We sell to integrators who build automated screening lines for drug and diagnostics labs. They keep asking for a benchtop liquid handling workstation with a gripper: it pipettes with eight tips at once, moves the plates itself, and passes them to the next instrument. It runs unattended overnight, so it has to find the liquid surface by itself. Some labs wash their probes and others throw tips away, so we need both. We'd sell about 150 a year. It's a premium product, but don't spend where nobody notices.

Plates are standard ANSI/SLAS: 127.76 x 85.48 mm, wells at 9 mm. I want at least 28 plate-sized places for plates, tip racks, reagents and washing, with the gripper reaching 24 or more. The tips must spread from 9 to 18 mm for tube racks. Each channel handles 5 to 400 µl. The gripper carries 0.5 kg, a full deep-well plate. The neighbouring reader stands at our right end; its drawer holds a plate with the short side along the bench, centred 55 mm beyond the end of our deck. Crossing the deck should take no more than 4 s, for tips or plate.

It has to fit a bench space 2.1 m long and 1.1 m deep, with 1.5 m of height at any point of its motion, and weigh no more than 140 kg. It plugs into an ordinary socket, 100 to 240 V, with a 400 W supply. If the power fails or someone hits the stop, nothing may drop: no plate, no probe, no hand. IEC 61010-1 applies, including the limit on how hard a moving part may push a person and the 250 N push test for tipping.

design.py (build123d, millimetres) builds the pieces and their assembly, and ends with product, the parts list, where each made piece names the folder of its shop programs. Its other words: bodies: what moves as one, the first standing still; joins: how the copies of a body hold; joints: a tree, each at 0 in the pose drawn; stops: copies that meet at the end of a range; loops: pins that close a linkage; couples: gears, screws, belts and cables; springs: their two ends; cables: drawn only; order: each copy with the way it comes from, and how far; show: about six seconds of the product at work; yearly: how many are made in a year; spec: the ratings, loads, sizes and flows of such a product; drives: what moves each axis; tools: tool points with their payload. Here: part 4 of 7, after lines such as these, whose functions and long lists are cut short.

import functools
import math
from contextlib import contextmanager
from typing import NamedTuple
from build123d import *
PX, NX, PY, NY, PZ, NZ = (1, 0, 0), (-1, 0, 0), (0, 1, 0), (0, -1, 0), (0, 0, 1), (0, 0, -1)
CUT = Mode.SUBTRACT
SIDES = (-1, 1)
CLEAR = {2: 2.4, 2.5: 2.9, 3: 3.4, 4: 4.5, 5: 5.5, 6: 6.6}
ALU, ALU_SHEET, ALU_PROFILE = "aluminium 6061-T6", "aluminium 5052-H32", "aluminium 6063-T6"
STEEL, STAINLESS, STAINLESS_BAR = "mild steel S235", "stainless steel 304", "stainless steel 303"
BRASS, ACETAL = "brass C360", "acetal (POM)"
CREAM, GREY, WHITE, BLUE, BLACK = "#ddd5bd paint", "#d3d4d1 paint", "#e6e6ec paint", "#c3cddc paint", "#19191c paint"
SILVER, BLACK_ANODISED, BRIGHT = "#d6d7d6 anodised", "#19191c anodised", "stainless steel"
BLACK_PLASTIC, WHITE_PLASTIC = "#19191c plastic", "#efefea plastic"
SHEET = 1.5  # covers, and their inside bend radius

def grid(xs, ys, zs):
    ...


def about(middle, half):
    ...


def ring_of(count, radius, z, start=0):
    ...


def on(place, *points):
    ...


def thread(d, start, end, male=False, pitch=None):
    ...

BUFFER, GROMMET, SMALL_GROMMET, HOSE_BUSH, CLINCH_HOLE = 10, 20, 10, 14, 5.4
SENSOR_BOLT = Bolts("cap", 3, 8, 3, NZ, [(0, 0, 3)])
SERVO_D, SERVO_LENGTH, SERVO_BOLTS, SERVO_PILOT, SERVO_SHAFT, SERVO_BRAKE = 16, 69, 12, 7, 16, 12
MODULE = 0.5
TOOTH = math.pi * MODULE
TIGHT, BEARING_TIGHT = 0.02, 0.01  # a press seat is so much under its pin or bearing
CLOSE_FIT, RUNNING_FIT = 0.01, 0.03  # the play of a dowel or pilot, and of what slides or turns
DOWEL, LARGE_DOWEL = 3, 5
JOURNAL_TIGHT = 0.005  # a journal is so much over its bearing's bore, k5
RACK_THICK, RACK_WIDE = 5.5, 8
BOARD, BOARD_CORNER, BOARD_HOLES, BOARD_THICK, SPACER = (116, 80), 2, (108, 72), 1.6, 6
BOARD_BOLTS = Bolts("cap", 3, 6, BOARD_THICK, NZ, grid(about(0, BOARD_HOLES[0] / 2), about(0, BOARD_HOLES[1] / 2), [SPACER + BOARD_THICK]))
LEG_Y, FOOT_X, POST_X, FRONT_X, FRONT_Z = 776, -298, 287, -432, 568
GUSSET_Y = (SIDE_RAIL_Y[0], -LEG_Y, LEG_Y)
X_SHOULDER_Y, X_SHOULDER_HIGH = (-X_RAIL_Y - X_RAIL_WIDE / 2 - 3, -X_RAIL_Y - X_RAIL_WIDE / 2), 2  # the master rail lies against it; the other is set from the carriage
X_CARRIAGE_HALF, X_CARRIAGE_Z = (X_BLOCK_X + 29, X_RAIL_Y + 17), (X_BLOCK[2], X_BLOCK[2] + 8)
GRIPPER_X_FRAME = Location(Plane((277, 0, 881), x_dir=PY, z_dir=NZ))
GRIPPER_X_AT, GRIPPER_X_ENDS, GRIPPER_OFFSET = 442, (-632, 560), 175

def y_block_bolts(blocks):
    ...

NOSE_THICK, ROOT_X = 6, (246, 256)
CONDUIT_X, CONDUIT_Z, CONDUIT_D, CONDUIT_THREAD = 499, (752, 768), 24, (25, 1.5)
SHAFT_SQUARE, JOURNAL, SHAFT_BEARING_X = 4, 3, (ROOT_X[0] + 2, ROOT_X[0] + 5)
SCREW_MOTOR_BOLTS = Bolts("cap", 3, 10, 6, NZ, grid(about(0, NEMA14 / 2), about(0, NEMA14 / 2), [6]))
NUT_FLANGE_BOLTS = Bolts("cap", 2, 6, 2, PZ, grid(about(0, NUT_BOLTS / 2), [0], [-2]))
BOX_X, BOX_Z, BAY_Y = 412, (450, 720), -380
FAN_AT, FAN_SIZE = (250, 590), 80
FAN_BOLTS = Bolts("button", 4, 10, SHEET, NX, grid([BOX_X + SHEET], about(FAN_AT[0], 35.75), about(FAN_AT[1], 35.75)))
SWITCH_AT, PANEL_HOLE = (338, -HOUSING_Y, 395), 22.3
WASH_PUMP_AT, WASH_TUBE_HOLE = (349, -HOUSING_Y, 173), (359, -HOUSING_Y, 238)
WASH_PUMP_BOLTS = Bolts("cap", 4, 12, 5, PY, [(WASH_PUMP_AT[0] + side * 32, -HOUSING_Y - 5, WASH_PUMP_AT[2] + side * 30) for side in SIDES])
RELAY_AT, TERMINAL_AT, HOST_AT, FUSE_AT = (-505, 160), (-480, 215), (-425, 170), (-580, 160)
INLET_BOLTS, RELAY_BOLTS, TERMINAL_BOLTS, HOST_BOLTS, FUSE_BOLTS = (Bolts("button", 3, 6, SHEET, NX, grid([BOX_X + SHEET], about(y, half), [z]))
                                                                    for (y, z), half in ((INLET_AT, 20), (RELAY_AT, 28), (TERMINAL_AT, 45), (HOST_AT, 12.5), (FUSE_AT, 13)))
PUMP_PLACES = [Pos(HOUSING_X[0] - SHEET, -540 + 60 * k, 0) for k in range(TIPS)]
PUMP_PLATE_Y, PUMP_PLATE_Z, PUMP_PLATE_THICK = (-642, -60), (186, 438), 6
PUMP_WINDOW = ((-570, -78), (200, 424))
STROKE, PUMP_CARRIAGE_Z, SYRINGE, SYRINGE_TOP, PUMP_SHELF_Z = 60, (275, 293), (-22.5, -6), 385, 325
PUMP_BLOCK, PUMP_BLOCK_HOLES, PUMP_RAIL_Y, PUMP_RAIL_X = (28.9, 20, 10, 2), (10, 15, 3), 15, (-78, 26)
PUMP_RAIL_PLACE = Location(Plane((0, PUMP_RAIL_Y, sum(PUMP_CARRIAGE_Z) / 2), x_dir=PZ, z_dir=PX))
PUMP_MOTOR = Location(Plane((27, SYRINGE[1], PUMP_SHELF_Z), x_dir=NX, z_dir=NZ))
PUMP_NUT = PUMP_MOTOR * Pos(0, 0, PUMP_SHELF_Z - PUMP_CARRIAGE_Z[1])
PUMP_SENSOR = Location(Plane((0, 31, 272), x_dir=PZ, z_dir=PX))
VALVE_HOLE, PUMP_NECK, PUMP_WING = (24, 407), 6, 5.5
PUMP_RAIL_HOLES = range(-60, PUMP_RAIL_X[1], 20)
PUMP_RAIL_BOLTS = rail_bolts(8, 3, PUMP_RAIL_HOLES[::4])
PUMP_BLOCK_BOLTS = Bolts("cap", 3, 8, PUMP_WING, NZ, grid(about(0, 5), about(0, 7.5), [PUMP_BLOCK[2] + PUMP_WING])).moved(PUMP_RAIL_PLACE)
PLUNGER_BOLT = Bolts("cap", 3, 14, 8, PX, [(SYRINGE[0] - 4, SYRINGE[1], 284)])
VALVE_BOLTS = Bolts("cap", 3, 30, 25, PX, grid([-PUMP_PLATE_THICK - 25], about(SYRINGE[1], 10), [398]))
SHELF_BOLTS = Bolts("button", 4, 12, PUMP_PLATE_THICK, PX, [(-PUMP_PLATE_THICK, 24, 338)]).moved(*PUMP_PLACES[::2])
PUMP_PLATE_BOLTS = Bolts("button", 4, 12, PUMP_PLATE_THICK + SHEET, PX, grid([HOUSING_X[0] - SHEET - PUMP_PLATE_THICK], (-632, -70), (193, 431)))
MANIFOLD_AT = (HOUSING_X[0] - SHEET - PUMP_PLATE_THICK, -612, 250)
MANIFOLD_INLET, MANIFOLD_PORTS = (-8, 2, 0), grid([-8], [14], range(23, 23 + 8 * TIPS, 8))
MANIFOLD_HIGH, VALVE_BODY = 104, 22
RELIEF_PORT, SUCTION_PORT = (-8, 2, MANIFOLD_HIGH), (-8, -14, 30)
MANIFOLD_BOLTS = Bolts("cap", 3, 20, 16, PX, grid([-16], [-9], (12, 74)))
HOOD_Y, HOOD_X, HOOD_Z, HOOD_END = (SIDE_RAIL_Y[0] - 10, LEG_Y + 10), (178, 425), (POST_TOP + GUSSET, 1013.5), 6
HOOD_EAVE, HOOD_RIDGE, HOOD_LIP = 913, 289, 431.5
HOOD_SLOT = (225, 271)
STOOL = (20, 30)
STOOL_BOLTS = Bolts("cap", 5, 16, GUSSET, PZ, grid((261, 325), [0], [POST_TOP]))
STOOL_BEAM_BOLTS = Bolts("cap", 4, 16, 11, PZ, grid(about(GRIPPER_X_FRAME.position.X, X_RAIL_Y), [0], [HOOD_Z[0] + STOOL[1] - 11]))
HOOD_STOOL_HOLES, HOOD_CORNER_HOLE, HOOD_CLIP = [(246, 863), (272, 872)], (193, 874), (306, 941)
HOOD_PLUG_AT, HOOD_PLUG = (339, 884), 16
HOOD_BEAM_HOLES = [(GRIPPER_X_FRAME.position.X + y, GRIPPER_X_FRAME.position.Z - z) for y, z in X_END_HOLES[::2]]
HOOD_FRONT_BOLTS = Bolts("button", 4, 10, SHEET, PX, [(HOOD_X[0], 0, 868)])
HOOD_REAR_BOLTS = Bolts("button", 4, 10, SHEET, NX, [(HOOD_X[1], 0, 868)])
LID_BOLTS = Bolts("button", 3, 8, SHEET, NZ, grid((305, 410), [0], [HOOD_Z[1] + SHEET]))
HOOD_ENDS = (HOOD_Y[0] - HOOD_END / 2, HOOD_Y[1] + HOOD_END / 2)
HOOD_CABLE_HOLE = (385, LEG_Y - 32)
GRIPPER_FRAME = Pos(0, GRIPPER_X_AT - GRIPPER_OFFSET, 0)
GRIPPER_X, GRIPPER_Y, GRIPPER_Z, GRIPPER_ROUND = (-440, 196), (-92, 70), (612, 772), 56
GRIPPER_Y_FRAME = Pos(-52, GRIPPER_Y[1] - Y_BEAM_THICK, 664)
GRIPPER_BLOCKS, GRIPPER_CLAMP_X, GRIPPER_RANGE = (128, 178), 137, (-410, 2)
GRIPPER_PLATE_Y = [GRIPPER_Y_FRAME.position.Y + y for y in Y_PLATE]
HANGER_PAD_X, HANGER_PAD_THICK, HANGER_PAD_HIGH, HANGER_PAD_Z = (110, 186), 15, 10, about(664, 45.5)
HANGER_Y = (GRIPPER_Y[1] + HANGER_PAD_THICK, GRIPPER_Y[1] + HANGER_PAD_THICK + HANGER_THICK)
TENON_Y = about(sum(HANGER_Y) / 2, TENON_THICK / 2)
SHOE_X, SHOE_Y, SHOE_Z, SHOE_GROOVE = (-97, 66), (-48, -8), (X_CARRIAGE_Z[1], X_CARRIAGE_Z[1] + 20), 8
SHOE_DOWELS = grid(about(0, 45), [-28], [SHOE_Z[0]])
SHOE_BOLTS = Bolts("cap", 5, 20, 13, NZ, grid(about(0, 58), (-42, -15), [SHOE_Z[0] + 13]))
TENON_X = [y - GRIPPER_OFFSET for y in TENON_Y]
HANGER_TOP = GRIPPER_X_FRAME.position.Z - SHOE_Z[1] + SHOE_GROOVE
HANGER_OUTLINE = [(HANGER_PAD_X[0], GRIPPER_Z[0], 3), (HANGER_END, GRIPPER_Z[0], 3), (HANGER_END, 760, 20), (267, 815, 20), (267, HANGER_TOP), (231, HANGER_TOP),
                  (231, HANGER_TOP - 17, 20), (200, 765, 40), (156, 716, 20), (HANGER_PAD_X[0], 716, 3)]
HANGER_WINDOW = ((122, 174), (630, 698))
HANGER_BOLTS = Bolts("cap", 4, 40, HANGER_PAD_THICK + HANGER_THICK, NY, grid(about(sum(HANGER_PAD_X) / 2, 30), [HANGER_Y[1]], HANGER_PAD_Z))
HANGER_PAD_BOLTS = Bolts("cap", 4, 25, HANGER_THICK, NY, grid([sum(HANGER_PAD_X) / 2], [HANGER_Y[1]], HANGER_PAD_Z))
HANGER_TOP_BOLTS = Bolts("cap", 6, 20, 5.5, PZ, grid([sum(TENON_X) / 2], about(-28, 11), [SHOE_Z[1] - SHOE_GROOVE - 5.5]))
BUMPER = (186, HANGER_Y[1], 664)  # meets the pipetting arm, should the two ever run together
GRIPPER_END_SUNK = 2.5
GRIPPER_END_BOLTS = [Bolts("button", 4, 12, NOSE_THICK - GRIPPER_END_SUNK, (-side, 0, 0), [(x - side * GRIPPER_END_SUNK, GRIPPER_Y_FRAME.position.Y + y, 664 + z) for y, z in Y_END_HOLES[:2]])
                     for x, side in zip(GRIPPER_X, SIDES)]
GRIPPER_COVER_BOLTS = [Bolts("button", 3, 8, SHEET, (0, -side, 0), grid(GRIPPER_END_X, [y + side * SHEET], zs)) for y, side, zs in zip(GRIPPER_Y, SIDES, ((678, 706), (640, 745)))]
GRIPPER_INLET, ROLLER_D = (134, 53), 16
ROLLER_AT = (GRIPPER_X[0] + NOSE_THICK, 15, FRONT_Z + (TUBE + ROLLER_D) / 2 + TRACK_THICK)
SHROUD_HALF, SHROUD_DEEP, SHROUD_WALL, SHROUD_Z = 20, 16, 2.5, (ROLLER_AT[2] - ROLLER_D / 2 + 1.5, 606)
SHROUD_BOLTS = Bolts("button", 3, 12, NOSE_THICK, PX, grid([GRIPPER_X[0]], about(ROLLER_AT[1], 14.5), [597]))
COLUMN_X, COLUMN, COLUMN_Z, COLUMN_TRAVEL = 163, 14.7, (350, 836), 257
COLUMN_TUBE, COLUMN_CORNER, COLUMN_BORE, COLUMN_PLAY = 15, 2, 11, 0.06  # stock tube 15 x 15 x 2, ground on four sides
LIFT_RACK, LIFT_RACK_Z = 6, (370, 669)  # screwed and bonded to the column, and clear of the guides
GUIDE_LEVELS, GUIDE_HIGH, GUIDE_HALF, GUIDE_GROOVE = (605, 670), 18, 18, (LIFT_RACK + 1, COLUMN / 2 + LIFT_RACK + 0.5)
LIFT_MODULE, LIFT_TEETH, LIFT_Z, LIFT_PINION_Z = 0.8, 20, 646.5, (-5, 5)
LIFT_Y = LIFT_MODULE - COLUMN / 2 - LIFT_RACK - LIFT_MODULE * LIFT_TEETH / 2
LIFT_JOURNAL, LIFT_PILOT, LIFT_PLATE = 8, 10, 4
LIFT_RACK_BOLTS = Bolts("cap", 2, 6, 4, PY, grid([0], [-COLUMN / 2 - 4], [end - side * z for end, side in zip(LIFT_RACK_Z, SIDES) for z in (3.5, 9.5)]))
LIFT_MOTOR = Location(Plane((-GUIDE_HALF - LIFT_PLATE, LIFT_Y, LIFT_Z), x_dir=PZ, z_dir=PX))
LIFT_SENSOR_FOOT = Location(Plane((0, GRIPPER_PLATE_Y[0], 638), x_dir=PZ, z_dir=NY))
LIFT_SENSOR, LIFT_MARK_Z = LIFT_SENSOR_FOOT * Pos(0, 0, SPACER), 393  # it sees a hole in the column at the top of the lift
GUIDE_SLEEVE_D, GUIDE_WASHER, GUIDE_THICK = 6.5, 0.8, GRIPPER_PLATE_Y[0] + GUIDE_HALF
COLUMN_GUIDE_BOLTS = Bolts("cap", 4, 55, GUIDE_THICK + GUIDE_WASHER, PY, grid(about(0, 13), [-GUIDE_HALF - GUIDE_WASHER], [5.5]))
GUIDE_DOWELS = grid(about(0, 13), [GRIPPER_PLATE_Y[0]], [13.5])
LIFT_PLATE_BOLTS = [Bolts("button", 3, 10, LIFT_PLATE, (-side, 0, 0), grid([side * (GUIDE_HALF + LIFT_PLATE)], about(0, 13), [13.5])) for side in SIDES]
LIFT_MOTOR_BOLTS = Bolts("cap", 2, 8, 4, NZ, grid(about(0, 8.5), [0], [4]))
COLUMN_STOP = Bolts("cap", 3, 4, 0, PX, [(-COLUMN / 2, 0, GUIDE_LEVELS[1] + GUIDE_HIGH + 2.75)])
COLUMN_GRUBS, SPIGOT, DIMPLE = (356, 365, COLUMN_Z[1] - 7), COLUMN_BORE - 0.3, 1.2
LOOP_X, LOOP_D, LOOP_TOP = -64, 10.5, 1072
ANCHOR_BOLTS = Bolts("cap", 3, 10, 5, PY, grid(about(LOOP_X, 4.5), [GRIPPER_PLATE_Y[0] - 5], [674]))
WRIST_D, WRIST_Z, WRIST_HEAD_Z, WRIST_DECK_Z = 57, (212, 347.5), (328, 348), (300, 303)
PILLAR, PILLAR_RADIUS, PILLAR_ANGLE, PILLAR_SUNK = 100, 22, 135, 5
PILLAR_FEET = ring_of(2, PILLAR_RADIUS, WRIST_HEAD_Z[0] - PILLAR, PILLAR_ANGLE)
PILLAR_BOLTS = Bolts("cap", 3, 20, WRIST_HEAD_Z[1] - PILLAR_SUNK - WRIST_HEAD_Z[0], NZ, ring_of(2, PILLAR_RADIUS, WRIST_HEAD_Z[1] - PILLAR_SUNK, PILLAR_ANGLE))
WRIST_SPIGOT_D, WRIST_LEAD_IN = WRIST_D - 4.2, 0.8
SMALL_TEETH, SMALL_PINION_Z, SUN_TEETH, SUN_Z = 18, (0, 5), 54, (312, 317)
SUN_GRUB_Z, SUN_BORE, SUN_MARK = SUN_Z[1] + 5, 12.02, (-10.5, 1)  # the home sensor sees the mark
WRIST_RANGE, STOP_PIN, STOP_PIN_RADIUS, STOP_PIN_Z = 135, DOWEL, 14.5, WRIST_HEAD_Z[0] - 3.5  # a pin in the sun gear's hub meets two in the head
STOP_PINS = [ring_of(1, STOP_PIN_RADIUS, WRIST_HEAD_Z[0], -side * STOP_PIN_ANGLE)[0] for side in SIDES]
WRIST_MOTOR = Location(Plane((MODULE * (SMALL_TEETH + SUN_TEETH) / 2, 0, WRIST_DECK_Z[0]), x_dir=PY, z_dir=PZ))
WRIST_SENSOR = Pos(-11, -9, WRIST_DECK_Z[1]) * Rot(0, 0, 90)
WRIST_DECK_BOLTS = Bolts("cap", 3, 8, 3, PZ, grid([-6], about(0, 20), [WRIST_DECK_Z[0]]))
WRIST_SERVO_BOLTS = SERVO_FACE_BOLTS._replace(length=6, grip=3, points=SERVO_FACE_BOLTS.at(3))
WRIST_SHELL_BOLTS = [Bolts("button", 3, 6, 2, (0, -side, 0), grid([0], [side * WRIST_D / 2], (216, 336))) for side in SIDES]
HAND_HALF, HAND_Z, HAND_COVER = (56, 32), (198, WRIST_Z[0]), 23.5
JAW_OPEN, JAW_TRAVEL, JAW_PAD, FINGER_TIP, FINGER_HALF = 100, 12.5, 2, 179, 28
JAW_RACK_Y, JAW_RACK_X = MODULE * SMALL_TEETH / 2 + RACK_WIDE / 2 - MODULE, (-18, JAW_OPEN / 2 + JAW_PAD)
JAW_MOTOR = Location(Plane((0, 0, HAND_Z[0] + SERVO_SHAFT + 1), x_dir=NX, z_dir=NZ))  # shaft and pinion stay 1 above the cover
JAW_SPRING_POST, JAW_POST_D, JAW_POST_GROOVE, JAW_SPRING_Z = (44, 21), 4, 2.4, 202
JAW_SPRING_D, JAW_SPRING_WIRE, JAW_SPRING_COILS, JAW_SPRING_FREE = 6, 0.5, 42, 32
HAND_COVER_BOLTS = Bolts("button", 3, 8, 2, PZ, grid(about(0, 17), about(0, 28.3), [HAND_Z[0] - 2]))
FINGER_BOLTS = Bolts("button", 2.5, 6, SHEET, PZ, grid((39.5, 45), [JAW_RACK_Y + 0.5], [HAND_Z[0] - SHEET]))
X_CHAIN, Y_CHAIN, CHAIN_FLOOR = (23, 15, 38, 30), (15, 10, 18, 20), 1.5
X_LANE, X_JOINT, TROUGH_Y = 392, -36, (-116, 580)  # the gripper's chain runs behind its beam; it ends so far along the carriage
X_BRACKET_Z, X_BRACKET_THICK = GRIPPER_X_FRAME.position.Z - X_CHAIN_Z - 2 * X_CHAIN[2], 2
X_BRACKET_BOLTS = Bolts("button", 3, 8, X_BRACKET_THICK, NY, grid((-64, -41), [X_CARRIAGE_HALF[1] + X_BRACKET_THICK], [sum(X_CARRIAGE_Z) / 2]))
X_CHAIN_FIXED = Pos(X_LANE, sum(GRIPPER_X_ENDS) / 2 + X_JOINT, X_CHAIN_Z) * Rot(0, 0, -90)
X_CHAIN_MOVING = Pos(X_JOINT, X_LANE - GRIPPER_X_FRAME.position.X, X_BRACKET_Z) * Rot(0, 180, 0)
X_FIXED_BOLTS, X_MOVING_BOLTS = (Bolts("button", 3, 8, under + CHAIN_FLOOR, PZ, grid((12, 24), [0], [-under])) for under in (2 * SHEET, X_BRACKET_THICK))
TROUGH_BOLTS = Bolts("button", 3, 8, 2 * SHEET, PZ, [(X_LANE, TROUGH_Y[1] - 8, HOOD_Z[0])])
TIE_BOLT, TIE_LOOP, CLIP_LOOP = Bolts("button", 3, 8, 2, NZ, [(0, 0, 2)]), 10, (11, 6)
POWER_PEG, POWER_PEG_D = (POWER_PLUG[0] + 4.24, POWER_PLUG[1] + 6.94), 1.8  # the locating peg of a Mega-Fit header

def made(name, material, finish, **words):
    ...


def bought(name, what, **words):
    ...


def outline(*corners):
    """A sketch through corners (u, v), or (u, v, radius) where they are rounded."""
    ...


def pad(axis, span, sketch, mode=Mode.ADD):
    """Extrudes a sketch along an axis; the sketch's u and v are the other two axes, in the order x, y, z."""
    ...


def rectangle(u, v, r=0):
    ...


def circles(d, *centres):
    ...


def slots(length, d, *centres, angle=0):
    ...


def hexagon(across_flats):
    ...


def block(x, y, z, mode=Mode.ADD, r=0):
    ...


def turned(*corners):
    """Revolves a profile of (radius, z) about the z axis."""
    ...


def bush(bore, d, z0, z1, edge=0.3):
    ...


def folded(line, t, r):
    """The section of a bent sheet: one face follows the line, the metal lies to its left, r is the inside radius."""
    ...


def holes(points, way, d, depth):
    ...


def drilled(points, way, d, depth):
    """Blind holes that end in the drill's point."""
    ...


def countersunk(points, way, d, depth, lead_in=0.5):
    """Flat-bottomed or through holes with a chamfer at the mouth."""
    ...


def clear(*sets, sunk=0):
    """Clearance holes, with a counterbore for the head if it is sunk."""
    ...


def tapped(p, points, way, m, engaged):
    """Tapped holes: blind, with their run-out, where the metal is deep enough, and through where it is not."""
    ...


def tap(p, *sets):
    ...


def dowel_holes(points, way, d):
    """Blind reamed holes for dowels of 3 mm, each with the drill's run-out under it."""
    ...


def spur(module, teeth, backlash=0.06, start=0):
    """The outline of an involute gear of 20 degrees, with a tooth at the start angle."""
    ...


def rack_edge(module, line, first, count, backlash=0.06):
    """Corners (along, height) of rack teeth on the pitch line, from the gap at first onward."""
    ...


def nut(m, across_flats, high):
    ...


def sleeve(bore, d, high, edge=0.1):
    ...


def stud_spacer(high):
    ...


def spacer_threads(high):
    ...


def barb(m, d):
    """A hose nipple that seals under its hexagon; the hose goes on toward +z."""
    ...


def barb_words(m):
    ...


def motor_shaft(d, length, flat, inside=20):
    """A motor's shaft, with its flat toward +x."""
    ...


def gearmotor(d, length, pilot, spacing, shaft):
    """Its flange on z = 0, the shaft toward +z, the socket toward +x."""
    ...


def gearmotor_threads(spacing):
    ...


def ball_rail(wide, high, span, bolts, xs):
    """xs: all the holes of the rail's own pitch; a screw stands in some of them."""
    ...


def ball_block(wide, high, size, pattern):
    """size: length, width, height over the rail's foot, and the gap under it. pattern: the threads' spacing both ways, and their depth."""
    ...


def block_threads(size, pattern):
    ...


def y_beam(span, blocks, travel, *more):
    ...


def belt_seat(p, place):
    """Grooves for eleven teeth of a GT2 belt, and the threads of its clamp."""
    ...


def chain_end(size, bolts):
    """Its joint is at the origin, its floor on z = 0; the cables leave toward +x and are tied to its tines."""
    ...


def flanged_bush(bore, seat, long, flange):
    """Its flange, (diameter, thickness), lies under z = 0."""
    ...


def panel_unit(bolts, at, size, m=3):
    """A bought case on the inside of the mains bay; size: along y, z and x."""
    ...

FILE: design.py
@bought("Motor relay", "two-channel safety relay with cross-fault detection, coil 24 V, contacts 30 A", finish="#d9c23a plastic", grams=110, threads=RELAY_BOLTS.threads(6))
def make_motor_relay():
    return panel_unit(RELAY_BOLTS, RELAY_AT, (68, 36, 38))


@bought("Stop fuse", "panel fuse holder with a fuse 5 x 20, T1A", finish=BLACK_PLASTIC, grams=15, threads=FUSE_BOLTS.threads(6))
def make_stop_fuse():
    with BuildPart() as p:
        add(panel_unit(FUSE_BOLTS, FUSE_AT, (34, 16, 28)))
        pad("x", (BOX_X, BOX_X + 9), circles(13, FUSE_AT))
        block((BOX_X + 8, BOX_X + 9), about(FUSE_AT[0], 4), about(FUSE_AT[1], 0.6), CUT)
    return p.part


@bought("Terminal block", "distribution block, 12 covered terminals 30 A", finish="#8d9094 plastic", grams=80, threads=TERMINAL_BOLTS.threads(6))
def make_terminal_block():
    return panel_unit(TERMINAL_BOLTS, TERMINAL_AT, (100, 24, 20))


@bought("Host socket", "D-sub 9 socket, RS-232", finish="steel", grams=8, threads=HOST_BOLTS.threads(6))
def make_host_socket():
    with BuildPart() as p:
        add(panel_unit(HOST_BOLTS, HOST_AT, (31, 12.5, 10)))
        pad("x", (BOX_X, BOX_X + 6), rectangle(about(HOST_AT[0], 8.2), about(HOST_AT[1], 4), 2))
    return p.part


@bought("Earth nut", "ISO4032 M4")
def make_earth_nut():
    return nut(4, 7, 3.2)


@bought("Fan", "fan 80 x 25, 24 V 2 W", finish=BLACK_PLASTIC, grams=80, threads=FAN_BOLTS.threads(12))
def make_fan():
    span = (BOX_X - 25, BOX_X)
    with BuildPart() as p:
        pad("x", span, rectangle(about(FAN_AT[0], FAN_SIZE / 2), about(FAN_AT[1], FAN_SIZE / 2), 4))
        pad("x", span, circles(FAN_SIZE - 4, FAN_AT), CUT)
        pad("x", span, circles(32, FAN_AT))
        for angle in (0, 90):
            pad("x", (span[0], span[0] + 3), slots(FAN_SIZE - 6, 4, FAN_AT, angle=angle))
        holes(FAN_BOLTS.at(SHEET), NX, 4, 12)
    return p.part


def panel_thread(length):
    return [thread(22, (0, 0, 0), (0, 0, -length), True, 1)]


@bought("Mains switch", "two-pole push switch 250 V 6 A, square bezel, M22", finish=BLACK_PLASTIC, grams=30, threads=panel_thread(20))
def make_mains_switch():
    with BuildPart() as p:
        block(about(0, 15), about(0, 15), (0, 5), r=2)
        block(about(0, 10), about(0, 10), (5, 8), r=1.5)
        pad("z", (-20, 0), circles(22))
        pad("z", (-38, -20), circles(19))
    return p.part


@bought("Cable gland", "cable gland M22 for 10 to 14 mm", finish="#8d9094 plastic", grams=14, threads=panel_thread(9))
def make_cable_gland():
    with BuildPart() as p:
        turned((6.1, -9), (11, -9), (11, 0), (13.5, 0), (13.5, 5), (11, 5), (11, 8), (13, 8), (13, 22, 5), (6.1, 22))
    return p.part


@bought("Panel nut", "panel nut M22 x 1", finish=BLACK_PLASTIC, grams=3, threads=[thread(22, (0, 0, 0), (0, 0, 5), pitch=1)])
def make_panel_nut():
    return nut(22, 27, 5)


@bought("Conduit fitting", "conduit fitting M32 with strain relief", finish=BLACK_PLASTIC, grams=25, threads=[thread(32, (0, 0, 0), (0, 0, -10), True, 1.5)])
def make_conduit_fitting():
    r = CONDUIT_D / 2 + 0.2
    with BuildPart() as p:
        turned((r, -10), (16, -10), (16, 0), (19, 0), (19, 5), (16.5, 5), (16.5, 18, 2), (r, 18))
    return p.part


@bought("Conduit nut", "panel nut M32 x 1.5", finish=BLACK_PLASTIC, grams=5, threads=[thread(32, (0, 0, 0), (0, 0, 6), pitch=1.5)])
def make_conduit_nut():
    return nut(32, 38, 6)


@bought("Wash pump", "peristaltic pump with stepper motor 24 V 1 A", finish=BLACK_PLASTIC, grams=480)
def make_wash_pump():
    x, y, z = WASH_PUMP_AT
    with BuildPart() as p:
        pad("y", (y - 5, y), rectangle(about(x, 39), about(z, 38), 3))
        pad("y", (y - 24, y - 5), outline((x - 22, z - 24, 20), (x + 34, z - 24, 20), (x + 34, z + 22, 2), (x - 22, z + 22, 2)))
        pad("y", (y - 28, y - 24), circles(38, (x + 6, z)))
        pad("y", (y - 28, y - 25), circles(28, (x + 6, z)), CUT)
        pad("y", (y, y + 60), circles(42, (x, z)))
        clear(WASH_PUMP_BOLTS)
    return p.part


def bare_board():
    with BuildPart() as p:
        block(about(0, BOARD[0] / 2), about(0, BOARD[1] / 2), (0, BOARD_THICK), r=BOARD_CORNER)
        pad("z", (0, BOARD_THICK), circles(3.2, *[q[:2] for q in BOARD_BOLTS.points]), CUT)
    return p.part


@made("Controller board", "FR4", "green plastic")
def make_controller_board():
    with BuildPart() as p:
        add(bare_board())
        pad("z", (0, BOARD_THICK), circles(POWER_PEG_D, POWER_PEG), CUT)
    return p.part


@made("Stepper board", "FR4", "green plastic")
def make_stepper_board():
    return bare_board()


@made("Servo board", "FR4", "green plastic")
def make_servo_board():
    return bare_board()


@made("Sense board", "FR4", "green plastic")
def make_sense_board():
    return bare_board()


@bought("Board spacer", "hexagon spacer M3 x 6, male and female", finish="brass", grams=1.3, threads=spacer_threads(SPACER))
def make_board_spacer():
    return stud_spacer(SPACER)


# ---------------------------------------------------------------- Syringe pumps


@made("Pump plate", ALU, GREY)
def make_pump_plate():
    x = PUMP_PLACES[0].position.X
    span, ys = (x - PUMP_PLATE_THICK, x), [place.position.Y for place in PUMP_PLACES]
    with BuildPart() as p:
        pad("x", span, rectangle(PUMP_PLATE_Y, PUMP_PLATE_Z, 4))
        for y in ys:  # slots too narrow for a finger
            pad("x", span, rectangle(about(y + SYRINGE[1], PUMP_NECK / 2 + 0.75), (PUMP_CARRIAGE_Z[0] - STROKE, PUMP_CARRIAGE_Z[1]), 0.7), CUT)
        pad("x", span, circles(14, *[(y + VALVE_HOLE[0], VALVE_HOLE[1]) for y in ys]), CUT)
        clear(SHELF_BOLTS, PUMP_PLATE_BOLTS)
        each = (PUMP_RAIL_BOLTS.moved(PUMP_RAIL_PLACE), VALVE_BOLTS, SENSOR_BOLT.moved(PUMP_SENSOR))
        tap(p, *[b.moved(*PUMP_PLACES) for b in each], MANIFOLD_BOLTS.moved(Pos(MANIFOLD_AT)))
    return p.part


def pump_shelf_section():
    x, z = PUMP_PLACES[0].position.X, PUMP_SHELF_Z
    return outline((x, z - 6), (x + 48, z - 6), (x + 48, z), (x + 6, z), (x + 6, z + 24), (x, z + 24))


@made("Pump shelf", ALU_PROFILE, SILVER)
def make_pump_shelf():
    motors = [place * PUMP_MOTOR for place in PUMP_PLACES]
    with BuildPart() as p:
        pad("y", (PUMP_WINDOW[0][0] + 3, PUMP_WINDOW[0][1] - 8), pump_shelf_section())
        holes([tuple(m.position) for m in motors], NZ, 22.2, 6)
        clear(SCREW_MOTOR_BOLTS.moved(*motors))
        tap(p, SHELF_BOLTS)
    return p.part


PUMP_GUIDE = "linear guide, 9 mm ball rail with sealed block MGN9C"


@bought("Pump rail", PUMP_GUIDE, finish="steel", grams=40)
def make_pump_rail():
    return ball_rail(9, 6.5, PUMP_RAIL_X, PUMP_RAIL_BOLTS, PUMP_RAIL_HOLES)


@bought("Pump rail block", PUMP_GUIDE, finish="steel", grams=16, threads=block_threads(PUMP_BLOCK, PUMP_BLOCK_HOLES))
def make_pump_rail_block():
    return ball_block(9, 6.5, PUMP_BLOCK, PUMP_BLOCK_HOLES)


@made("Pump carriage", ALU, SILVER)
def make_pump_carriage():
    (y0, y1), (n0, n1), x, tip = about(SYRINGE[1], 7), about(SYRINGE[1], PUMP_NECK / 2), PUMP_BLOCK[2], SYRINGE[0] + 4
    with BuildPart() as p:
        pad("z", PUMP_CARRIAGE_Z, outline((tip, n0, 0.5), (x - 4, n0, 4), (x + 4, y0, 4), (40, y0, 1), (40, y1, 1), (x + PUMP_WING, y1, 3.2), (x + PUMP_WING, 35, 1),
                                          (x, 35, 1), (x, n1, 3.2), (tip, n1, 0.5)))
        holes([tuple(PUMP_NUT.position)], NZ, 6.5, 18)
        clear(PUMP_BLOCK_BOLTS)
        tap(p, PLUNGER_BOLT, NUT_FLANGE_BOLTS.moved(PUMP_NUT))
    return p.part


SYRINGE_UNIT = "glass syringe 500 ul, 60 mm stroke, PTFE plunger tip, 1/4-28"


@bought("Syringe barrel", SYRINGE_UNIT, finish="clear", material="glass", grams=14, threads=[thread(6.35, (0, 0, 0), (0, 0, 6), True, 0.907)])
def make_syringe_barrel():
    with BuildPart() as p:
        turned((0.5, 6), (3.175, 6), (3.175, 0), (5.5, 0), (5.5, -12), (4.5, -12), (4.5, -72), (5.5, -72), (5.5, -80), (1.63, -80), (1.63, -4), (0.5, -4))
    return p.part


@bought("Syringe plunger", SYRINGE_UNIT, finish=BRIGHT, grams=9)
def make_syringe_plunger():
    z = PLUNGER_BOLT.points[0][2] - SYRINGE_TOP
    with BuildPart() as p:
        turned((0, -4.5), (1.62, -4.5), (1.62, -10), (1.4, -10), (1.4, z), (0, z))
        block(about(0, 4), about(0, 5), about(z, 7), r=1)
        holes([(-4, 0, z)], PX, CLEAR[3], 8)
    return p.part


@bought("Valve", "three-port PTFE valve block with two solenoids 24 V 2.5 W, inlet normally shut, outlet normally open, 1/4-28 ports with fittings",
        finish="#2a2a2c plastic", grams=85, threads=[thread(6.35, (*SYRINGE, SYRINGE_TOP), (*SYRINGE, SYRINGE_TOP + 6.5), pitch=0.907)])
def make_valve():
    """At rest the syringe is joined to its probe; with both coils on, to the supply alone. With the inlet's coil on, the wash pump flushes the line."""
    x, y, z = -PUMP_PLATE_THICK, SYRINGE[1], SYRINGE_TOP
    with BuildPart() as p:
        block((x - 30, x), about(y, 16), (z, z + 22), r=1.5)
        pad("z", (z + 22, z + 48), circles(15, *[(x - 15, y + side * 8) for side in SIDES]))
        pad("y", about(y, 21), circles(8, (SYRINGE[0], z + 18)))
        holes([(*SYRINGE, z)], PZ, 6.35, 6.5)
        holes([(*SYRINGE, z)], PZ, 1.5, 18)
        pad("y", about(y, 21), circles(1.5, (SYRINGE[0], z + 18)), CUT)
        clear(VALVE_BOLTS, sunk=5)
    return p.part


@made("Manifold", ACETAL, WHITE_PLASTIC)
def make_manifold():
    """The wash pump feeds it from below, and eight outlets go to the valves; it has a relief valve on top, and a suction valve in its side."""
    with BuildPart() as p:
        block((-16, 0), (-14, 14), (0, MANIFOLD_HIGH))
        holes([MANIFOLD_INLET], PZ, 8, 18.5)
        holes([RELIEF_PORT], NZ, 8, 18.5)
        holes([MANIFOLD_INLET], PZ, 6.8, MANIFOLD_HIGH)
        holes([SUCTION_PORT], PY, 6, 16)
        holes(MANIFOLD_PORTS, NY, 4, 12)
        clear(MANIFOLD_BOLTS)
    return p.part


def check_valve(m):
    """A poppet valve with a hose nipple; its inside is not drawn."""
    with BuildPart() as p:
        turned((0, -1.5 * m), (m / 2, -1.5 * m), (m / 2, 0), (1.3, 0), (1.3, VALVE_BODY + 8), (1.6, VALVE_BODY + 8), (1.1, VALVE_BODY + 11), (0, VALVE_BODY + 11))
        pad("z", (0, VALVE_BODY), hexagon(12))
        pad("z", (-2 * m, VALVE_BODY + 11), circles(1.8), CUT)
    return p.part


def valve_words(m):
    return {"finish": BRIGHT, "material": "stainless steel 316", "grams": 18, "threads": [thread(m, (0, 0, 0), (0, 0, -1.5 * m), True)]}


@bought("Relief valve", "relief valve M8 with bonded seal and hose barb, opens at 2 bar", **valve_words(8))
def make_relief_valve():
    return check_valve(8)


@bought("Suction valve", "check valve M6 with bonded seal and hose barb, opens inward at 0.03 bar", **valve_words(6))
def make_suction_valve():
    """Lets the syringes draw system liquid past the standing pump."""
    return check_valve(6)


@bought("Inlet barb", "hose barb M8 with bonded seal, for a bore of 2.4 mm", **barb_words(8))
def make_inlet_barb():
    return barb(8, 2.6)


@bought("Outlet barb", "hose barb M4 with bonded seal, for a bore of 1.5 mm", **barb_words(4))
def make_outlet_barb():
    return barb(4, 1.7)


# ---------------------------------------------------------------- Top housing


@made("Beam stool", ALU, BLACK_ANODISED)
def make_beam_stool():
    z = HOOD_Z[0]
    with BuildPart() as p:
        block((HOOD_X[0] + SHEET, HOOD_X[1] - SHEET), about(0, STOOL[0] / 2), (z, z + STOOL[1]))
        block(about(GRIPPER_X_FRAME.position.X + sum(X_SHOULDER_Y) / 2, 3), about(0, STOOL[0]), (z + STOOL[1] - 3, z + STOOL[1]), CUT)
        clear(STOOL_BEAM_BOLTS, sunk=STOOL[1])
        tap(p, STOOL_BOLTS, HOOD_FRONT_BOLTS, HOOD_REAR_BOLTS)
        pad("y", about(0, STOOL[0]), circles(4, *HOOD_STOOL_HOLES), CUT)
        pad("y", about(0, STOOL[0]), circles(3, HOOD_CORNER_HOLE), CUT)
    return p.part


def hood_end(d, at):
    """d, at: the one hole by which the two ends differ."""
    (x0, x1), (z0, z1), span = HOOD_X, HOOD_Z, about(0, HOOD_END / 2)
    with BuildPart() as p:
        pad("y", span, outline((x0, z0, 1.5), (x1, z0, 1.5), (x1, z1 - 16, 3), (HOOD_LIP, z1 - 9, 2), (HOOD_LIP, z1, 4), (HOOD_RIDGE, z1, 4), (x0, HOOD_EAVE, 2)))
        for m, some in ((5, HOOD_BEAM_HOLES), (4, HOOD_STOOL_HOLES), (3, [HOOD_CORNER_HOLE])):
            pad("y", span, circles(CLEAR[m], *some), CUT)
        pad("y", span, circles(d, at), CUT)
        tap(p, LID_BOLTS)
    return p.part


@made("Hood end", ALU, BLACK)
def make_hood_end():
    return hood_end(HOOD_PLUG, HOOD_PLUG_AT)


@made("Left hood end", ALU, BLACK)
def make_left_hood_end():
    return hood_end(CLEAR[3], HOOD_CLIP)


@bought("Blanking plug", "domed rubber plug for a 16 mm hole", finish="black rubber", material="rubber", grams=1)
def make_blanking_plug():
    r = HOOD_PLUG / 2 + 0.3  # squeezed by more than a laser-cut hole strays
    with BuildPart() as p:
        turned((0, 0), (r - 1.2, 0), (r - 1.2, -5.5), (r - 0.7, -5.5), (r, -4.5), (r, 0), (r + 2, 0), (r + 2, 0.8), (r - 3, 2.5, 12), (0, 2.5))
    return p.part


def hood_sheet(line, bolts):
    with BuildPart() as p:
        pad("y", HOOD_Y, folded(line, SHEET, SHEET))
        for y in GUSSET_Y:
            block(HOOD_X, about(y, STOOL[0] / 2 + 0.5), (HOOD_Z[0], HOOD_Z[0] + 5.5), CUT)
        clear(bolts.moved(*[Pos(0, y, 0) for y in GUSSET_Y]))
    return p.part


@made("Hood front", ALU_SHEET, CREAM)
def make_hood_front():
    return hood_sheet([(HOOD_X[0], HOOD_EAVE - 1), (HOOD_X[0], HOOD_Z[0]), (HOOD_SLOT[0], HOOD_Z[0])], HOOD_FRONT_BOLTS)


@made("Hood rear", ALU_SHEET, "#6f6f72 paint")
def make_hood_rear():
    with BuildPart() as p:
        add(hood_sheet([(HOOD_SLOT[1], HOOD_Z[0]), (HOOD_X[1], HOOD_Z[0]), (HOOD_X[1], HOOD_Z[1] - 1)], HOOD_REAR_BOLTS))
        holes([(*HOOD_CABLE_HOLE, HOOD_Z[0])], PZ, PANEL_HOLE, SHEET)
        clear(X_FIXED_BOLTS.moved(X_CHAIN_FIXED), TROUGH_BOLTS)
    return p.part

@made("Hood lid", ALU_SHEET, BLACK)
def make_hood_lid():
    z = HOOD_Z[1]
    with BuildPart() as p:
        pad("y", (HOOD_Y[0] - HOOD_END, HOOD_Y[1] + HOOD_END), folded([(HOOD_X[0], HOOD_EAVE), (HOOD_RIDGE, z), (HOOD_LIP, z), (HOOD_LIP, z - 12)], SHEET, 2 * SHEET))
        clear(LID_BOLTS.moved(*[Pos(0, y, 0) for y in HOOD_ENDS]))
    return p.part


# ---------------------------------------------------------------- Gripper arm


@made("Hanger", ALU, CREAM)
def make_hanger():
    with BuildPart() as p:
        pad("y", HANGER_Y, outline(*HANGER_OUTLINE))
        pad("y", HANGER_Y, rectangle(*HANGER_WINDOW, 8), CUT)
        for cheek in zip(HANGER_Y, TENON_Y):
            block((0, POST_X), cheek, (HANGER_TOP - SHOE_GROOVE - 1, HANGER_TOP), CUT)
        clear(HANGER_BOLTS, HANGER_PAD_BOLTS)
        tapped(p, [BUMPER], NY, 4, 5)
        tap(p, HANGER_TOP_BOLTS.moved(GRIPPER_FRAME.inverse() * GRIPPER_X_FRAME * Pos(GRIPPER_X_AT, 0, 0)))
    return p.part


@made("Hanger pad", ALU, SILVER)
def make_hanger_pad():
    """Two of them bear on the arm's beam through a notch in the cover, and keep the hanger inside the right end cap."""
    level = Pos(0, 0, -HANGER_PAD_Z[0])
    with BuildPart() as p:
        block(HANGER_PAD_X, (GRIPPER_Y[1], HANGER_Y[0]), about(0, HANGER_PAD_HIGH / 2))
        clear(HANGER_BOLTS.moved(level))
        tap(p, HANGER_PAD_BOLTS.moved(level))
    return p.part


@made("Hanger shoe", ALU, CREAM)
def make_hanger_shoe():
    z0, z1 = SHOE_Z
    with BuildPart() as p:
        block(SHOE_X, SHOE_Y, SHOE_Z, r=3)
        block((TENON_X[0] - CLOSE_FIT, TENON_X[1] + CLOSE_FIT), SHOE_Y, (z1 - SHOE_GROOVE, z1), CUT)
        clear(SHOE_BOLTS, HANGER_TOP_BOLTS, sunk=7)
        countersunk(SHOE_DOWELS, PZ, LARGE_DOWEL - TIGHT, z1 - z0)
    return p.part


@bought("Dowel 5x16", "ISO2338 5x16")
def make_dowel_5x16():
    return sleeve(0, LARGE_DOWEL, 16, 0.5)


@bought("X chain end", "end link of an energy chain 16 x 10 inside, R38", finish=BLACK_PLASTIC, material="PA6-GF30", grams=5)
def make_x_chain_end():
    return chain_end(X_CHAIN, X_FIXED_BOLTS)


@made("X chain bracket", STAINLESS, BRIGHT)
def make_x_chain_bracket():
    y, lane = X_CARRIAGE_HALF[1], X_CHAIN_MOVING.position.Y
    with BuildPart() as p:
        pad("x", (1 - X_CARRIAGE_HALF[0], X_JOINT), folded([(y, X_CARRIAGE_Z[1]), (y, X_BRACKET_Z), (lane + X_CHAIN[0] / 2, X_BRACKET_Z)], X_BRACKET_THICK, X_BRACKET_THICK))
        clear(X_BRACKET_BOLTS, X_MOVING_BOLTS.moved(X_CHAIN_MOVING))
    return p.part


@made("Chain trough", ALU_SHEET, SILVER)
def make_chain_trough():
    (x0, x1), z = about(X_LANE, X_CHAIN[0] / 2 + 3.5), HOOD_Z[0] + SHEET
    with BuildPart() as p:
        pad("y", TROUGH_Y, folded([(x0, z + 12), (x0, z), (x1, z), (x1, z + 12)], SHEET, SHEET))
        clear(X_FIXED_BOLTS.moved(X_CHAIN_FIXED), TROUGH_BOLTS)
    return p.part


@bought("Tie mount", "screw-on nylon mount with cable tie", finish=WHITE_PLASTIC, material="PA6", grams=1)
def make_tie_mount():
    loop = (0, TIE_LOOP / 2 + 3)
    with BuildPart() as p:
        block((-4, 8), about(0, 4), (0, TIE_BOLT.grip), r=1)
        block((4, 7), about(0, 3), (0, 4))
        pad("x", (4, 7), circles(TIE_LOOP + 2, loop))
        pad("x", (4, 7), circles(TIE_LOOP, loop), CUT)
        clear(TIE_BOLT)
    return p.part


@bought("Cable clip", "nylon P-clip for a 10 mm cable", finish=WHITE_PLASTIC, material="PA6", grams=1)
def make_cable_clip():
    with BuildPart() as p:
        block((-4, CLIP_LOOP[0]), about(0, 4), (0, TIE_BOLT.grip), r=1)
        pad("y", about(0, 4), circles(TIE_LOOP + 1.8, CLIP_LOOP))
        pad("y", about(0, 4), circles(TIE_LOOP, CLIP_LOOP), CUT)
        clear(TIE_BOLT)
    return p.part


@made("Gripper beam", ALU_PROFILE, SILVER)
def make_gripper_beam():
    back, x = GRIPPER_Y_FRAME.inverse(), GRIPPER_Y_FRAME.position.X
    return y_beam((GRIPPER_X[0] + NOSE_THICK - x, GRIPPER_X[1] - NOSE_THICK - x), GRIPPER_BLOCKS, GRIPPER_RANGE, *[b.moved(back) for b in (HANGER_BOLTS, *GRIPPER_END_BOLTS)])


def gripper_end(side):
    (y0, y1), z0, z1, x = GRIPPER_Y, GRIPPER_Z[0] + SHEET, GRIPPER_Z[1] - SHEET, GRIPPER_X[side > 0]
    (a, b), low = about(ROLLER_AT[1], SHROUD_HALF), SHROUD_Z[0]
    tongue = [(a, z0, 2), (a, low, 0.5), (b, low, 0.5), (b, z0, 2)] if side < 0 else []
    with BuildPart() as p:
        pad("x", (x, x - side * NOSE_THICK), outline((y0, z0, GRIPPER_ROUND), *tongue, (y1, z0, 1), (y1, z1, 5), (y0, z1, GRIPPER_ROUND)))
        clear(GRIPPER_END_BOLTS[side > 0], sunk=GRIPPER_END_SUNK)
        tap(p, *GRIPPER_COVER_BOLTS)
        if side < 0:
            holes([ROLLER_AT], NX, 6, NOSE_THICK)
            clear(SHROUD_BOLTS)
    return p.part


@made("Gripper nose", ALU, CREAM)
def make_gripper_nose():
    return gripper_end(-1)


@made("Gripper tail", ALU, CREAM)
def make_gripper_tail():
    return gripper_end(1)


@made("Round cover", ALU_SHEET, "#e2d8bd paint")
def make_round_cover():
    y, z0, z1 = GRIPPER_Y[0], GRIPPER_Z[0] + SHEET, GRIPPER_Z[1] - SHEET
    with BuildPart() as p:
        pad("x", GRIPPER_X, folded([(-32, z0), (y, z0), (y, z1), (-14, z1)], SHEET, GRIPPER_ROUND))
        clear(GRIPPER_COVER_BOLTS[0])
    return p.part


@made("Flat cover", ALU_SHEET, "#e2d8bd paint")
def make_flat_cover():
    y, z = GRIPPER_Y[1], GRIPPER_Z[1] - SHEET
    with BuildPart() as p:
        pad("x", GRIPPER_X, folded([(14, z), (y, z), (y, GRIPPER_Z[0])], SHEET, 4))
        pad("y", (y, y + SHEET), rectangle((HANGER_PAD_X[0] - 1, HANGER_PAD_X[1] + 1), (GRIPPER_Z[0] - 5, HANGER_PAD_Z[1] + HANGER_PAD_HIGH / 2 + 1), 1), CUT)
        clear(GRIPPER_COVER_BOLTS[1])
        holes([(*GRIPPER_INLET, z)], PZ, GROMMET, SHEET)
    return p.part


ROLLER = "track roller 16 x 11 with M6 stud"


@bought("Roller stud", ROLLER, finish="steel", grams=9, threads=[thread(6, (0, 0, 0), (0, 0, -NOSE_THICK), True)])
def make_roller_stud():
    with BuildPart() as p:
        turned((0, -NOSE_THICK), (3, -NOSE_THICK), (3, 0), (6, 0), (6, 0.6), (4, 0.6), (4, 11.7), (6, 11.7), (6, 12.7), (0, 12.7))
        pad("z", (9, 13), hexagon(4), CUT)
    return p.part


@bought("Roller", ROLLER, finish="blackened steel", grams=11)
def make_roller():
    with BuildPart() as p:
        bush(8.04, ROLLER_D, 0.65, 11.65)
    return p.part


@made("Roller shroud", ALU, SILVER)
def make_roller_shroud():
    x, y, z = ROLLER_AT
    with BuildPart() as p:
        pad("x", (x, x + SHROUD_DEEP), rectangle(about(y, SHROUD_HALF), SHROUD_Z, 0.5))
        pad("x", (x, x + SHROUD_DEEP - SHROUD_WALL), slots(ROLLER_D, ROLLER_D + 2, (y, z - ROLLER_D / 2), angle=90), CUT)
        tap(p, SHROUD_BOLTS)
    return p.part


def guide_places():
    return [Pos(0, 0, z) for z in GUIDE_LEVELS]


@made("Gripper carriage", ALU, SILVER)
def make_gripper_carriage():
    on_column = Pos(-COLUMN_X, 0, 0) * GRIPPER_Y_FRAME
    x = (on_column * Pos(GRIPPER_CLAMP_X, 0, 0)).position.X
    with BuildPart() as p:
        pad("y", GRIPPER_PLATE_Y, outline((-104, 622, 3), (-36, 622, 6), (-20, 605, 3), (20, 605, 3), (20, 688, 3), (x + 16, 688, 4), (x + 13, 711, 3), (x - 13, 711, 3), (x - 16, 688, 4), (-104, 688, 3)))
        clear(y_block_bolts(GRIPPER_BLOCKS).moved(on_column), sunk=4)
        tap(p, COLUMN_GUIDE_BOLTS.moved(*guide_places()), SENSOR_BOLT.moved(LIFT_SENSOR_FOOT), ANCHOR_BOLTS)
        for place in guide_places():
            countersunk(on(place, *GUIDE_DOWELS), PY, DOWEL - TIGHT, GRIPPER_PLATE_Y[1] - GRIPPER_PLATE_Y[0], 0.3)
        belt_seat(p, on_column * Pos(GRIPPER_CLAMP_X, 0, 0))
    return p.part


@made("Column guide", ACETAL, BLACK_PLASTIC)
def make_column_guide():
    """Only the column's ground faces run in it. Two dowels place it, and its screws clamp steel sleeves, so that its bore keeps its size."""
    half = (COLUMN + COLUMN_PLAY) / 2
    with BuildPart() as p:
        block(about(0, GUIDE_HALF), (-GUIDE_HALF, GRIPPER_PLATE_Y[0]), (0, GUIDE_HIGH))
        block(about(0, half), about(0, half), (0, GUIDE_HIGH), CUT)
        block(about(0, GUIDE_GROOVE[0] / 2), (-GUIDE_GROOVE[1], 0), (0, GUIDE_HIGH), CUT)
        holes(COLUMN_GUIDE_BOLTS.at(GUIDE_WASHER), PY, GUIDE_SLEEVE_D + 0.1, GUIDE_THICK)
        dowel_holes(GUIDE_DOWELS, NY, DOWEL - TIGHT)
        tap(p, *LIFT_PLATE_BOLTS)
    return p.part


@made("Guide sleeve", STAINLESS, BRIGHT)
def make_guide_sleeve():
    """Tube 6.5 x 1, faced to the guide's measured thickness within 0.02."""
    return sleeve(CLEAR[4], GUIDE_SLEEVE_D, GUIDE_THICK, 0.2)


@bought("Washer M4", "ISO7089 M4")
def make_washer_m4():
    return sleeve(4.3, 9, GUIDE_WASHER, 0.05)


@made("Loop anchor", ACETAL, BLACK_PLASTIC)
def make_loop_anchor():
    y = GRIPPER_PLATE_Y[0]
    with BuildPart() as p:
        pad("x", about(LOOP_X, 9), outline((y, 669), (y, 688), (-10, 688), (-10, 680), (y - 5, 680), (y - 5, 669)))
        holes([(LOOP_X, 0, 688)], NZ, LOOP_D + 0.5, 8)
        clear(ANCHOR_BOLTS)
    return p.part


@made("Lift motor plate", ALU, SILVER)
def make_lift_motor_plate():
    """One holds the motor; its twin, across the column, holds the bush for the pinion's far end."""
    span = (-GUIDE_HALF - LIFT_PLATE, -GUIDE_HALF)
    with BuildPart() as p:
        pad("x", span, outline((-18, 613, 2), (18, 613, 2), (18, 688, 2), (-18, 688, 2), (LIFT_Y - 12, LIFT_Z + 12, 6), (LIFT_Y - 12, LIFT_Z - 12, 6)))
        countersunk([(span[0], LIFT_Y, LIFT_Z)], PX, LIFT_PILOT + CLOSE_FIT, LIFT_PLATE)
        clear(LIFT_PLATE_BOLTS[0].moved(*guide_places()), LIFT_MOTOR_BOLTS.moved(LIFT_MOTOR))
    return p.part


@bought("Lift bush", "flanged polymer plain bearing 8 x 10 x 5", finish="#3a3a3c plastic", material=ACETAL, grams=0.5)
def make_lift_bush():
    return flanged_bush(LIFT_JOURNAL + 0.04, LIFT_PILOT + 0.05, LIFT_PLATE, (14, 1))


LIFT_SERVO = "DC servo gearmotor 22 mm, 24 V 14 W, planetary gearbox 35:1, with encoder and spring-applied brake 12 mNm, 24 V 2.4 W"


@bought("Lift servo", LIFT_SERVO, finish=BLACK, grams=175, threads=gearmotor_threads(17))
def make_lift_servo():
    return gearmotor(22, 96, LIFT_PILOT, 17, 4)


@bought("Lift servo shaft", LIFT_SERVO, finish="steel", grams=3.4)
def make_lift_servo_shaft():
    return motor_shaft(4, 26, 0.5, 10)


@made("Lift pinion", BRASS, "brass")
def make_lift_pinion():
    with BuildPart() as p:
        pad("z", LIFT_PINION_Z, spur(LIFT_MODULE, LIFT_TEETH, 0.08))
        bush(0, 11, -13, -4)
        bush(0, LIFT_JOURNAL, 4, GUIDE_HALF + LIFT_PLATE)
        holes([(0, 0, -13)], PZ, 4, 40)
        holes([(0, 0, -9)], PX, 3, 6)
    return p.part


def column_gaps():
    pitch = math.pi * LIFT_MODULE
    below = math.ceil((COLUMN_TRAVEL + 4) / pitch)
    return LIFT_Z - below * pitch, below + 3


@made("Column", STAINLESS, "#8a8078 steel")
def make_column():
    half, inner = COLUMN / 2, COLUMN_BORE / 2
    with BuildPart() as p:
        block(about(0, COLUMN_TUBE / 2), about(0, COLUMN_TUBE / 2), COLUMN_Z, r=COLUMN_CORNER)
        block(about(0, half), about(0, half), COLUMN_Z, Mode.INTERSECT)
        block(about(0, inner), about(0, inner), COLUMN_Z, CUT)
        tap(p, COLUMN_STOP, LIFT_RACK_BOLTS)
        holes([(0, half, LIFT_MARK_Z)], NY, 6.5, half - inner)
        tapped(p, grid([-half], [0], COLUMN_GRUBS), PX, 3, 3)
    return p.part


@made("Lift rack", STAINLESS_BAR, "#8a8078 steel")
def make_lift_rack():
    back, face, (z0, z1) = COLUMN / 2, COLUMN / 2 + LIFT_RACK, LIFT_RACK_Z
    teeth = [(-y, z) for z, y in rack_edge(LIFT_MODULE, face - LIFT_MODULE, *column_gaps(), 0.08)]
    with BuildPart() as p:
        pad("x", about(0, LIFT_RACK / 2), outline((-back, z1), (-back, z0), (-face, z0), *teeth, (-face, z1)))
        clear(LIFT_RACK_BOLTS, sunk=2)
    return p.part


@made("Column cap", ACETAL, BLACK_PLASTIC)
def make_column_cap():
    with BuildPart() as p:
        turned((3.25, -12), (4.4, -12), (SPIGOT / 2, -11.4), (SPIGOT / 2, 0), (12, 0), (12, 9), (8, 12), (8, 22), (7.5, 22.5), (3.25, 22.5))
    return p.part


# ---------------------------------------------------------------- Wrist and hand


@made("Wrist spindle", STAINLESS_BAR, BRIGHT)
def make_wrist_spindle():
    """Its square stands in the column and hangs on two set screws; the wrist turns round it, and its bore carries the cable."""
    z0, z1, z2, r = SUN_Z[0], WRIST_HEAD_Z[1], COLUMN_Z[0], (12 + JOURNAL_TIGHT) / 2
    with BuildPart() as p:
        turned((3.25, z0), (5.5, z0), (r, z0 + 0.5), (r, z1), (7.25, z1), (7.25, z2), (6.5, z2), (6.5, z2 + 19), (5.5, z2 + 20), (3.25, z2 + 20))
        pad("z", (z2, z2 + 20), circles(16) - rectangle(about(0, SPIGOT / 2), about(0, SPIGOT / 2)), CUT)
        holes(grid([-SPIGOT / 2], [0], COLUMN_GRUBS[:2]), PX, 3.2, DIMPLE)
        block((-8, -5.5), (-6, 6), about(SUN_GRUB_Z, 3.5), CUT)
    return p.part


@made("Wrist head", ALU, BLACK_ANODISED)
def make_wrist_head():
    (z0, z1), r, edge, seat = WRIST_HEAD_Z, WRIST_SPIGOT_D / 2, WRIST_LEAD_IN, (21 - BEARING_TIGHT) / 2  # bearings 6801
    with BuildPart() as p:
        turned((10.8, z0), (r - edge, z0), (r, z0 + edge), (r, z1 - edge), (r - edge, z1), (10.8, z1), (seat, z1 - 0.3), (seat, z1 - 5),
               (9, z1 - 5), (9, z0 + 5), (seat, z0 + 5), (seat, z0 + 0.3))
        tapped(p, WRIST_DECK_BOLTS.at(z0 - WRIST_DECK_Z[0]), PZ, 3, 5)
        tap(p, *WRIST_SHELL_BOLTS)
        clear(PILLAR_BOLTS, sunk=PILLAR_SUNK)
        dowel_holes(STOP_PINS, PZ, STOP_PIN - TIGHT)
    return p.part


@bought("Dowel 3x10", "ISO2338 3x10")
def make_dowel_3x10():
    return sleeve(0, DOWEL, 10, 0.3)


@bought("Bearing 6801 outer ring", "BEARING 6801")
def make_bearing_6801_outer_ring():
    return sleeve(15, 21, 5, 0.3)


@bought("Bearing 6801 inner ring", "BEARING 6801")
def make_bearing_6801_inner_ring():
    return sleeve(12, 14.9, 5)


@made("Sun gear", BRASS, "brass")
def make_sun_gear():
    z0, z1 = SUN_Z[1], WRIST_HEAD_Z[0]
    with BuildPart() as p:
        pad("z", SUN_Z, spur(MODULE, SUN_TEETH, start=180 / SUN_TEETH))
        turned((0, z0), (10, z0), (10, z1 - 1), (7.3, z1 - 1), (7.3, z1), (0, z1))
        holes([(0, 0, z1)], NZ, SUN_BORE, z1 - SUN_Z[0])
        holes([(0, 0, SUN_GRUB_Z)], NX, 3, 11)
        holes([(0, 0, STOP_PIN_Z)], PX, STOP_PIN - TIGHT, 11)
        drilled([(*SUN_MARK, SUN_Z[0])], PZ, 3.2, 2)
    return p.part


@made("Small pinion", BRASS, "brass")
def make_small_pinion():
    with BuildPart() as p:
        pad("z", SMALL_PINION_Z, spur(MODULE, SMALL_TEETH, start=90))
        bush(0, 7.5, -5.5, 1)
        holes([(0, 0, 5)], NZ, JOURNAL, 11)
        holes([(0, 0, -2.75)], PX, 2, 4)
    return p.part


@bought("Wrist spacer", "hexagon spacer M3 x 25, male and female", finish="brass", grams=5, threads=spacer_threads(WRIST_HEAD_Z[0] - WRIST_DECK_Z[1]))
def make_wrist_spacer():
    return stud_spacer(WRIST_HEAD_Z[0] - WRIST_DECK_Z[1])


@bought("Wrist pillar", "hexagon spacer M3 x 100, male and female", finish="aluminium", grams=7, threads=spacer_threads(PILLAR))
def make_wrist_pillar():
    return stud_spacer(PILLAR)


@made("Wrist deck", ALU, SILVER)
def make_wrist_deck():
    with BuildPart() as p:
        pad("z", WRIST_DECK_Z, circles(WRIST_D - 4.8))
        pad("z", WRIST_DECK_Z, circles(SMALL_GROMMET), CUT)
        pad("z", WRIST_DECK_Z, slots(8, 7.4, *[q[:2] for q in ring_of(2, PILLAR_RADIUS + 4, 0, PILLAR_ANGLE)], angle=PILLAR_ANGLE), CUT)
        holes([tuple(WRIST_MOTOR.position)], PZ, SERVO_PILOT + 0.05, 3)
        clear(WRIST_DECK_BOLTS, WRIST_SERVO_BOLTS.moved(WRIST_MOTOR))
        tap(p, SENSOR_BOLT.moved(WRIST_SENSOR))
    return p.part


@made("Wrist shell", ALU, BLACK_ANODISED)
def make_wrist_shell():
    """Goes on last, from above. With its four screws out it slides up the column, and the leads are plugged in under it."""
    with BuildPart() as p:
        pad("z", WRIST_Z, circles(WRIST_D))
        pad("z", WRIST_Z, circles(WRIST_D - 4), CUT)
        for bolts in WRIST_SHELL_BOLTS:
            clear(bolts._replace(grip=4))
    return p.part


@made("Hand", ALU, BLACK_ANODISED)
def make_hand():
    (x, y), (z0, z1), face, top = HAND_HALF, HAND_Z, JAW_MOTOR.position.Z, PILLAR_FEET[0][2]
    with BuildPart() as p:
        block(about(0, x), about(0, y), HAND_Z, r=4)
        pad("z", (z1, top), circles(WRIST_SPIGOT_D))
        chamfer(p.edges().group_by(Axis.Z)[-1], WRIST_LEAD_IN)
        pad("z", (face, top), circles(SERVO_D + 1), CUT)
        pad("z", (z0, face - 3), circles(18), CUT)
        pad("z", (z0, face), circles(SERVO_PILOT + 0.05), CUT)
        for side in SIDES:
            block(about(0, x), about(side * JAW_RACK_Y, RACK_WIDE / 2 + 0.04), (z0, z0 + RACK_THICK + 0.08), CUT)
            block((side * HAND_COVER, side * x), about(0, y), (z0, z0 + 0.5), CUT)
            holes([(side * (JAW_RACK_X[1] + 1), side * JAW_RACK_Y, z0)], PZ, 2 - TIGHT, z1 - z0)
            pad("z", (z0, z0 + 8), slots(2 * JAW_SPRING_POST[0], JAW_SPRING_D + 1.6, (0, side * JAW_SPRING_POST[1])), CUT)
        holes([(-x, 0, face - 8.25)], PX, 5, x)  # reaches the pinion's set screw
        clear(WRIST_SERVO_BOLTS.moved(JAW_MOTOR))
        tap(p, HAND_COVER_BOLTS, *WRIST_SHELL_BOLTS)
        tapped(p, PILLAR_FEET, NZ, 3, 5)
    return p.part


@made("Hand cover", STAINLESS, BRIGHT)
def make_hand_cover():
    with BuildPart() as p:
        block(about(0, HAND_COVER), about(0, HAND_HALF[1]), (HAND_Z[0] - 2, HAND_Z[0]), r=1)
        clear(HAND_COVER_BOLTS)
    return p.part


def jaw_rack_gaps():
    return -2 * TOOTH, math.ceil((JAW_TRAVEL + 7) / TOOTH) + 1


@made("Jaw rack", STAINLESS_BAR, BRIGHT)
def make_jaw_rack():
    """Ground on four sides; it runs in the hand on a film of PTFE grease."""
    (x0, x1), (y0, y1) = JAW_RACK_X, about(JAW_RACK_Y, RACK_WIDE / 2)
    teeth = [(x, -y) for x, y in rack_edge(MODULE, -y0 - MODULE, *jaw_rack_gaps())]
    with BuildPart() as p:
        pad("z", (HAND_Z[0], HAND_Z[0] + RACK_THICK), outline((x1, y1), (x0, y1), (x0, y0), *teeth, (x1, y0)))
        tap(p, FINGER_BOLTS)
    return p.part
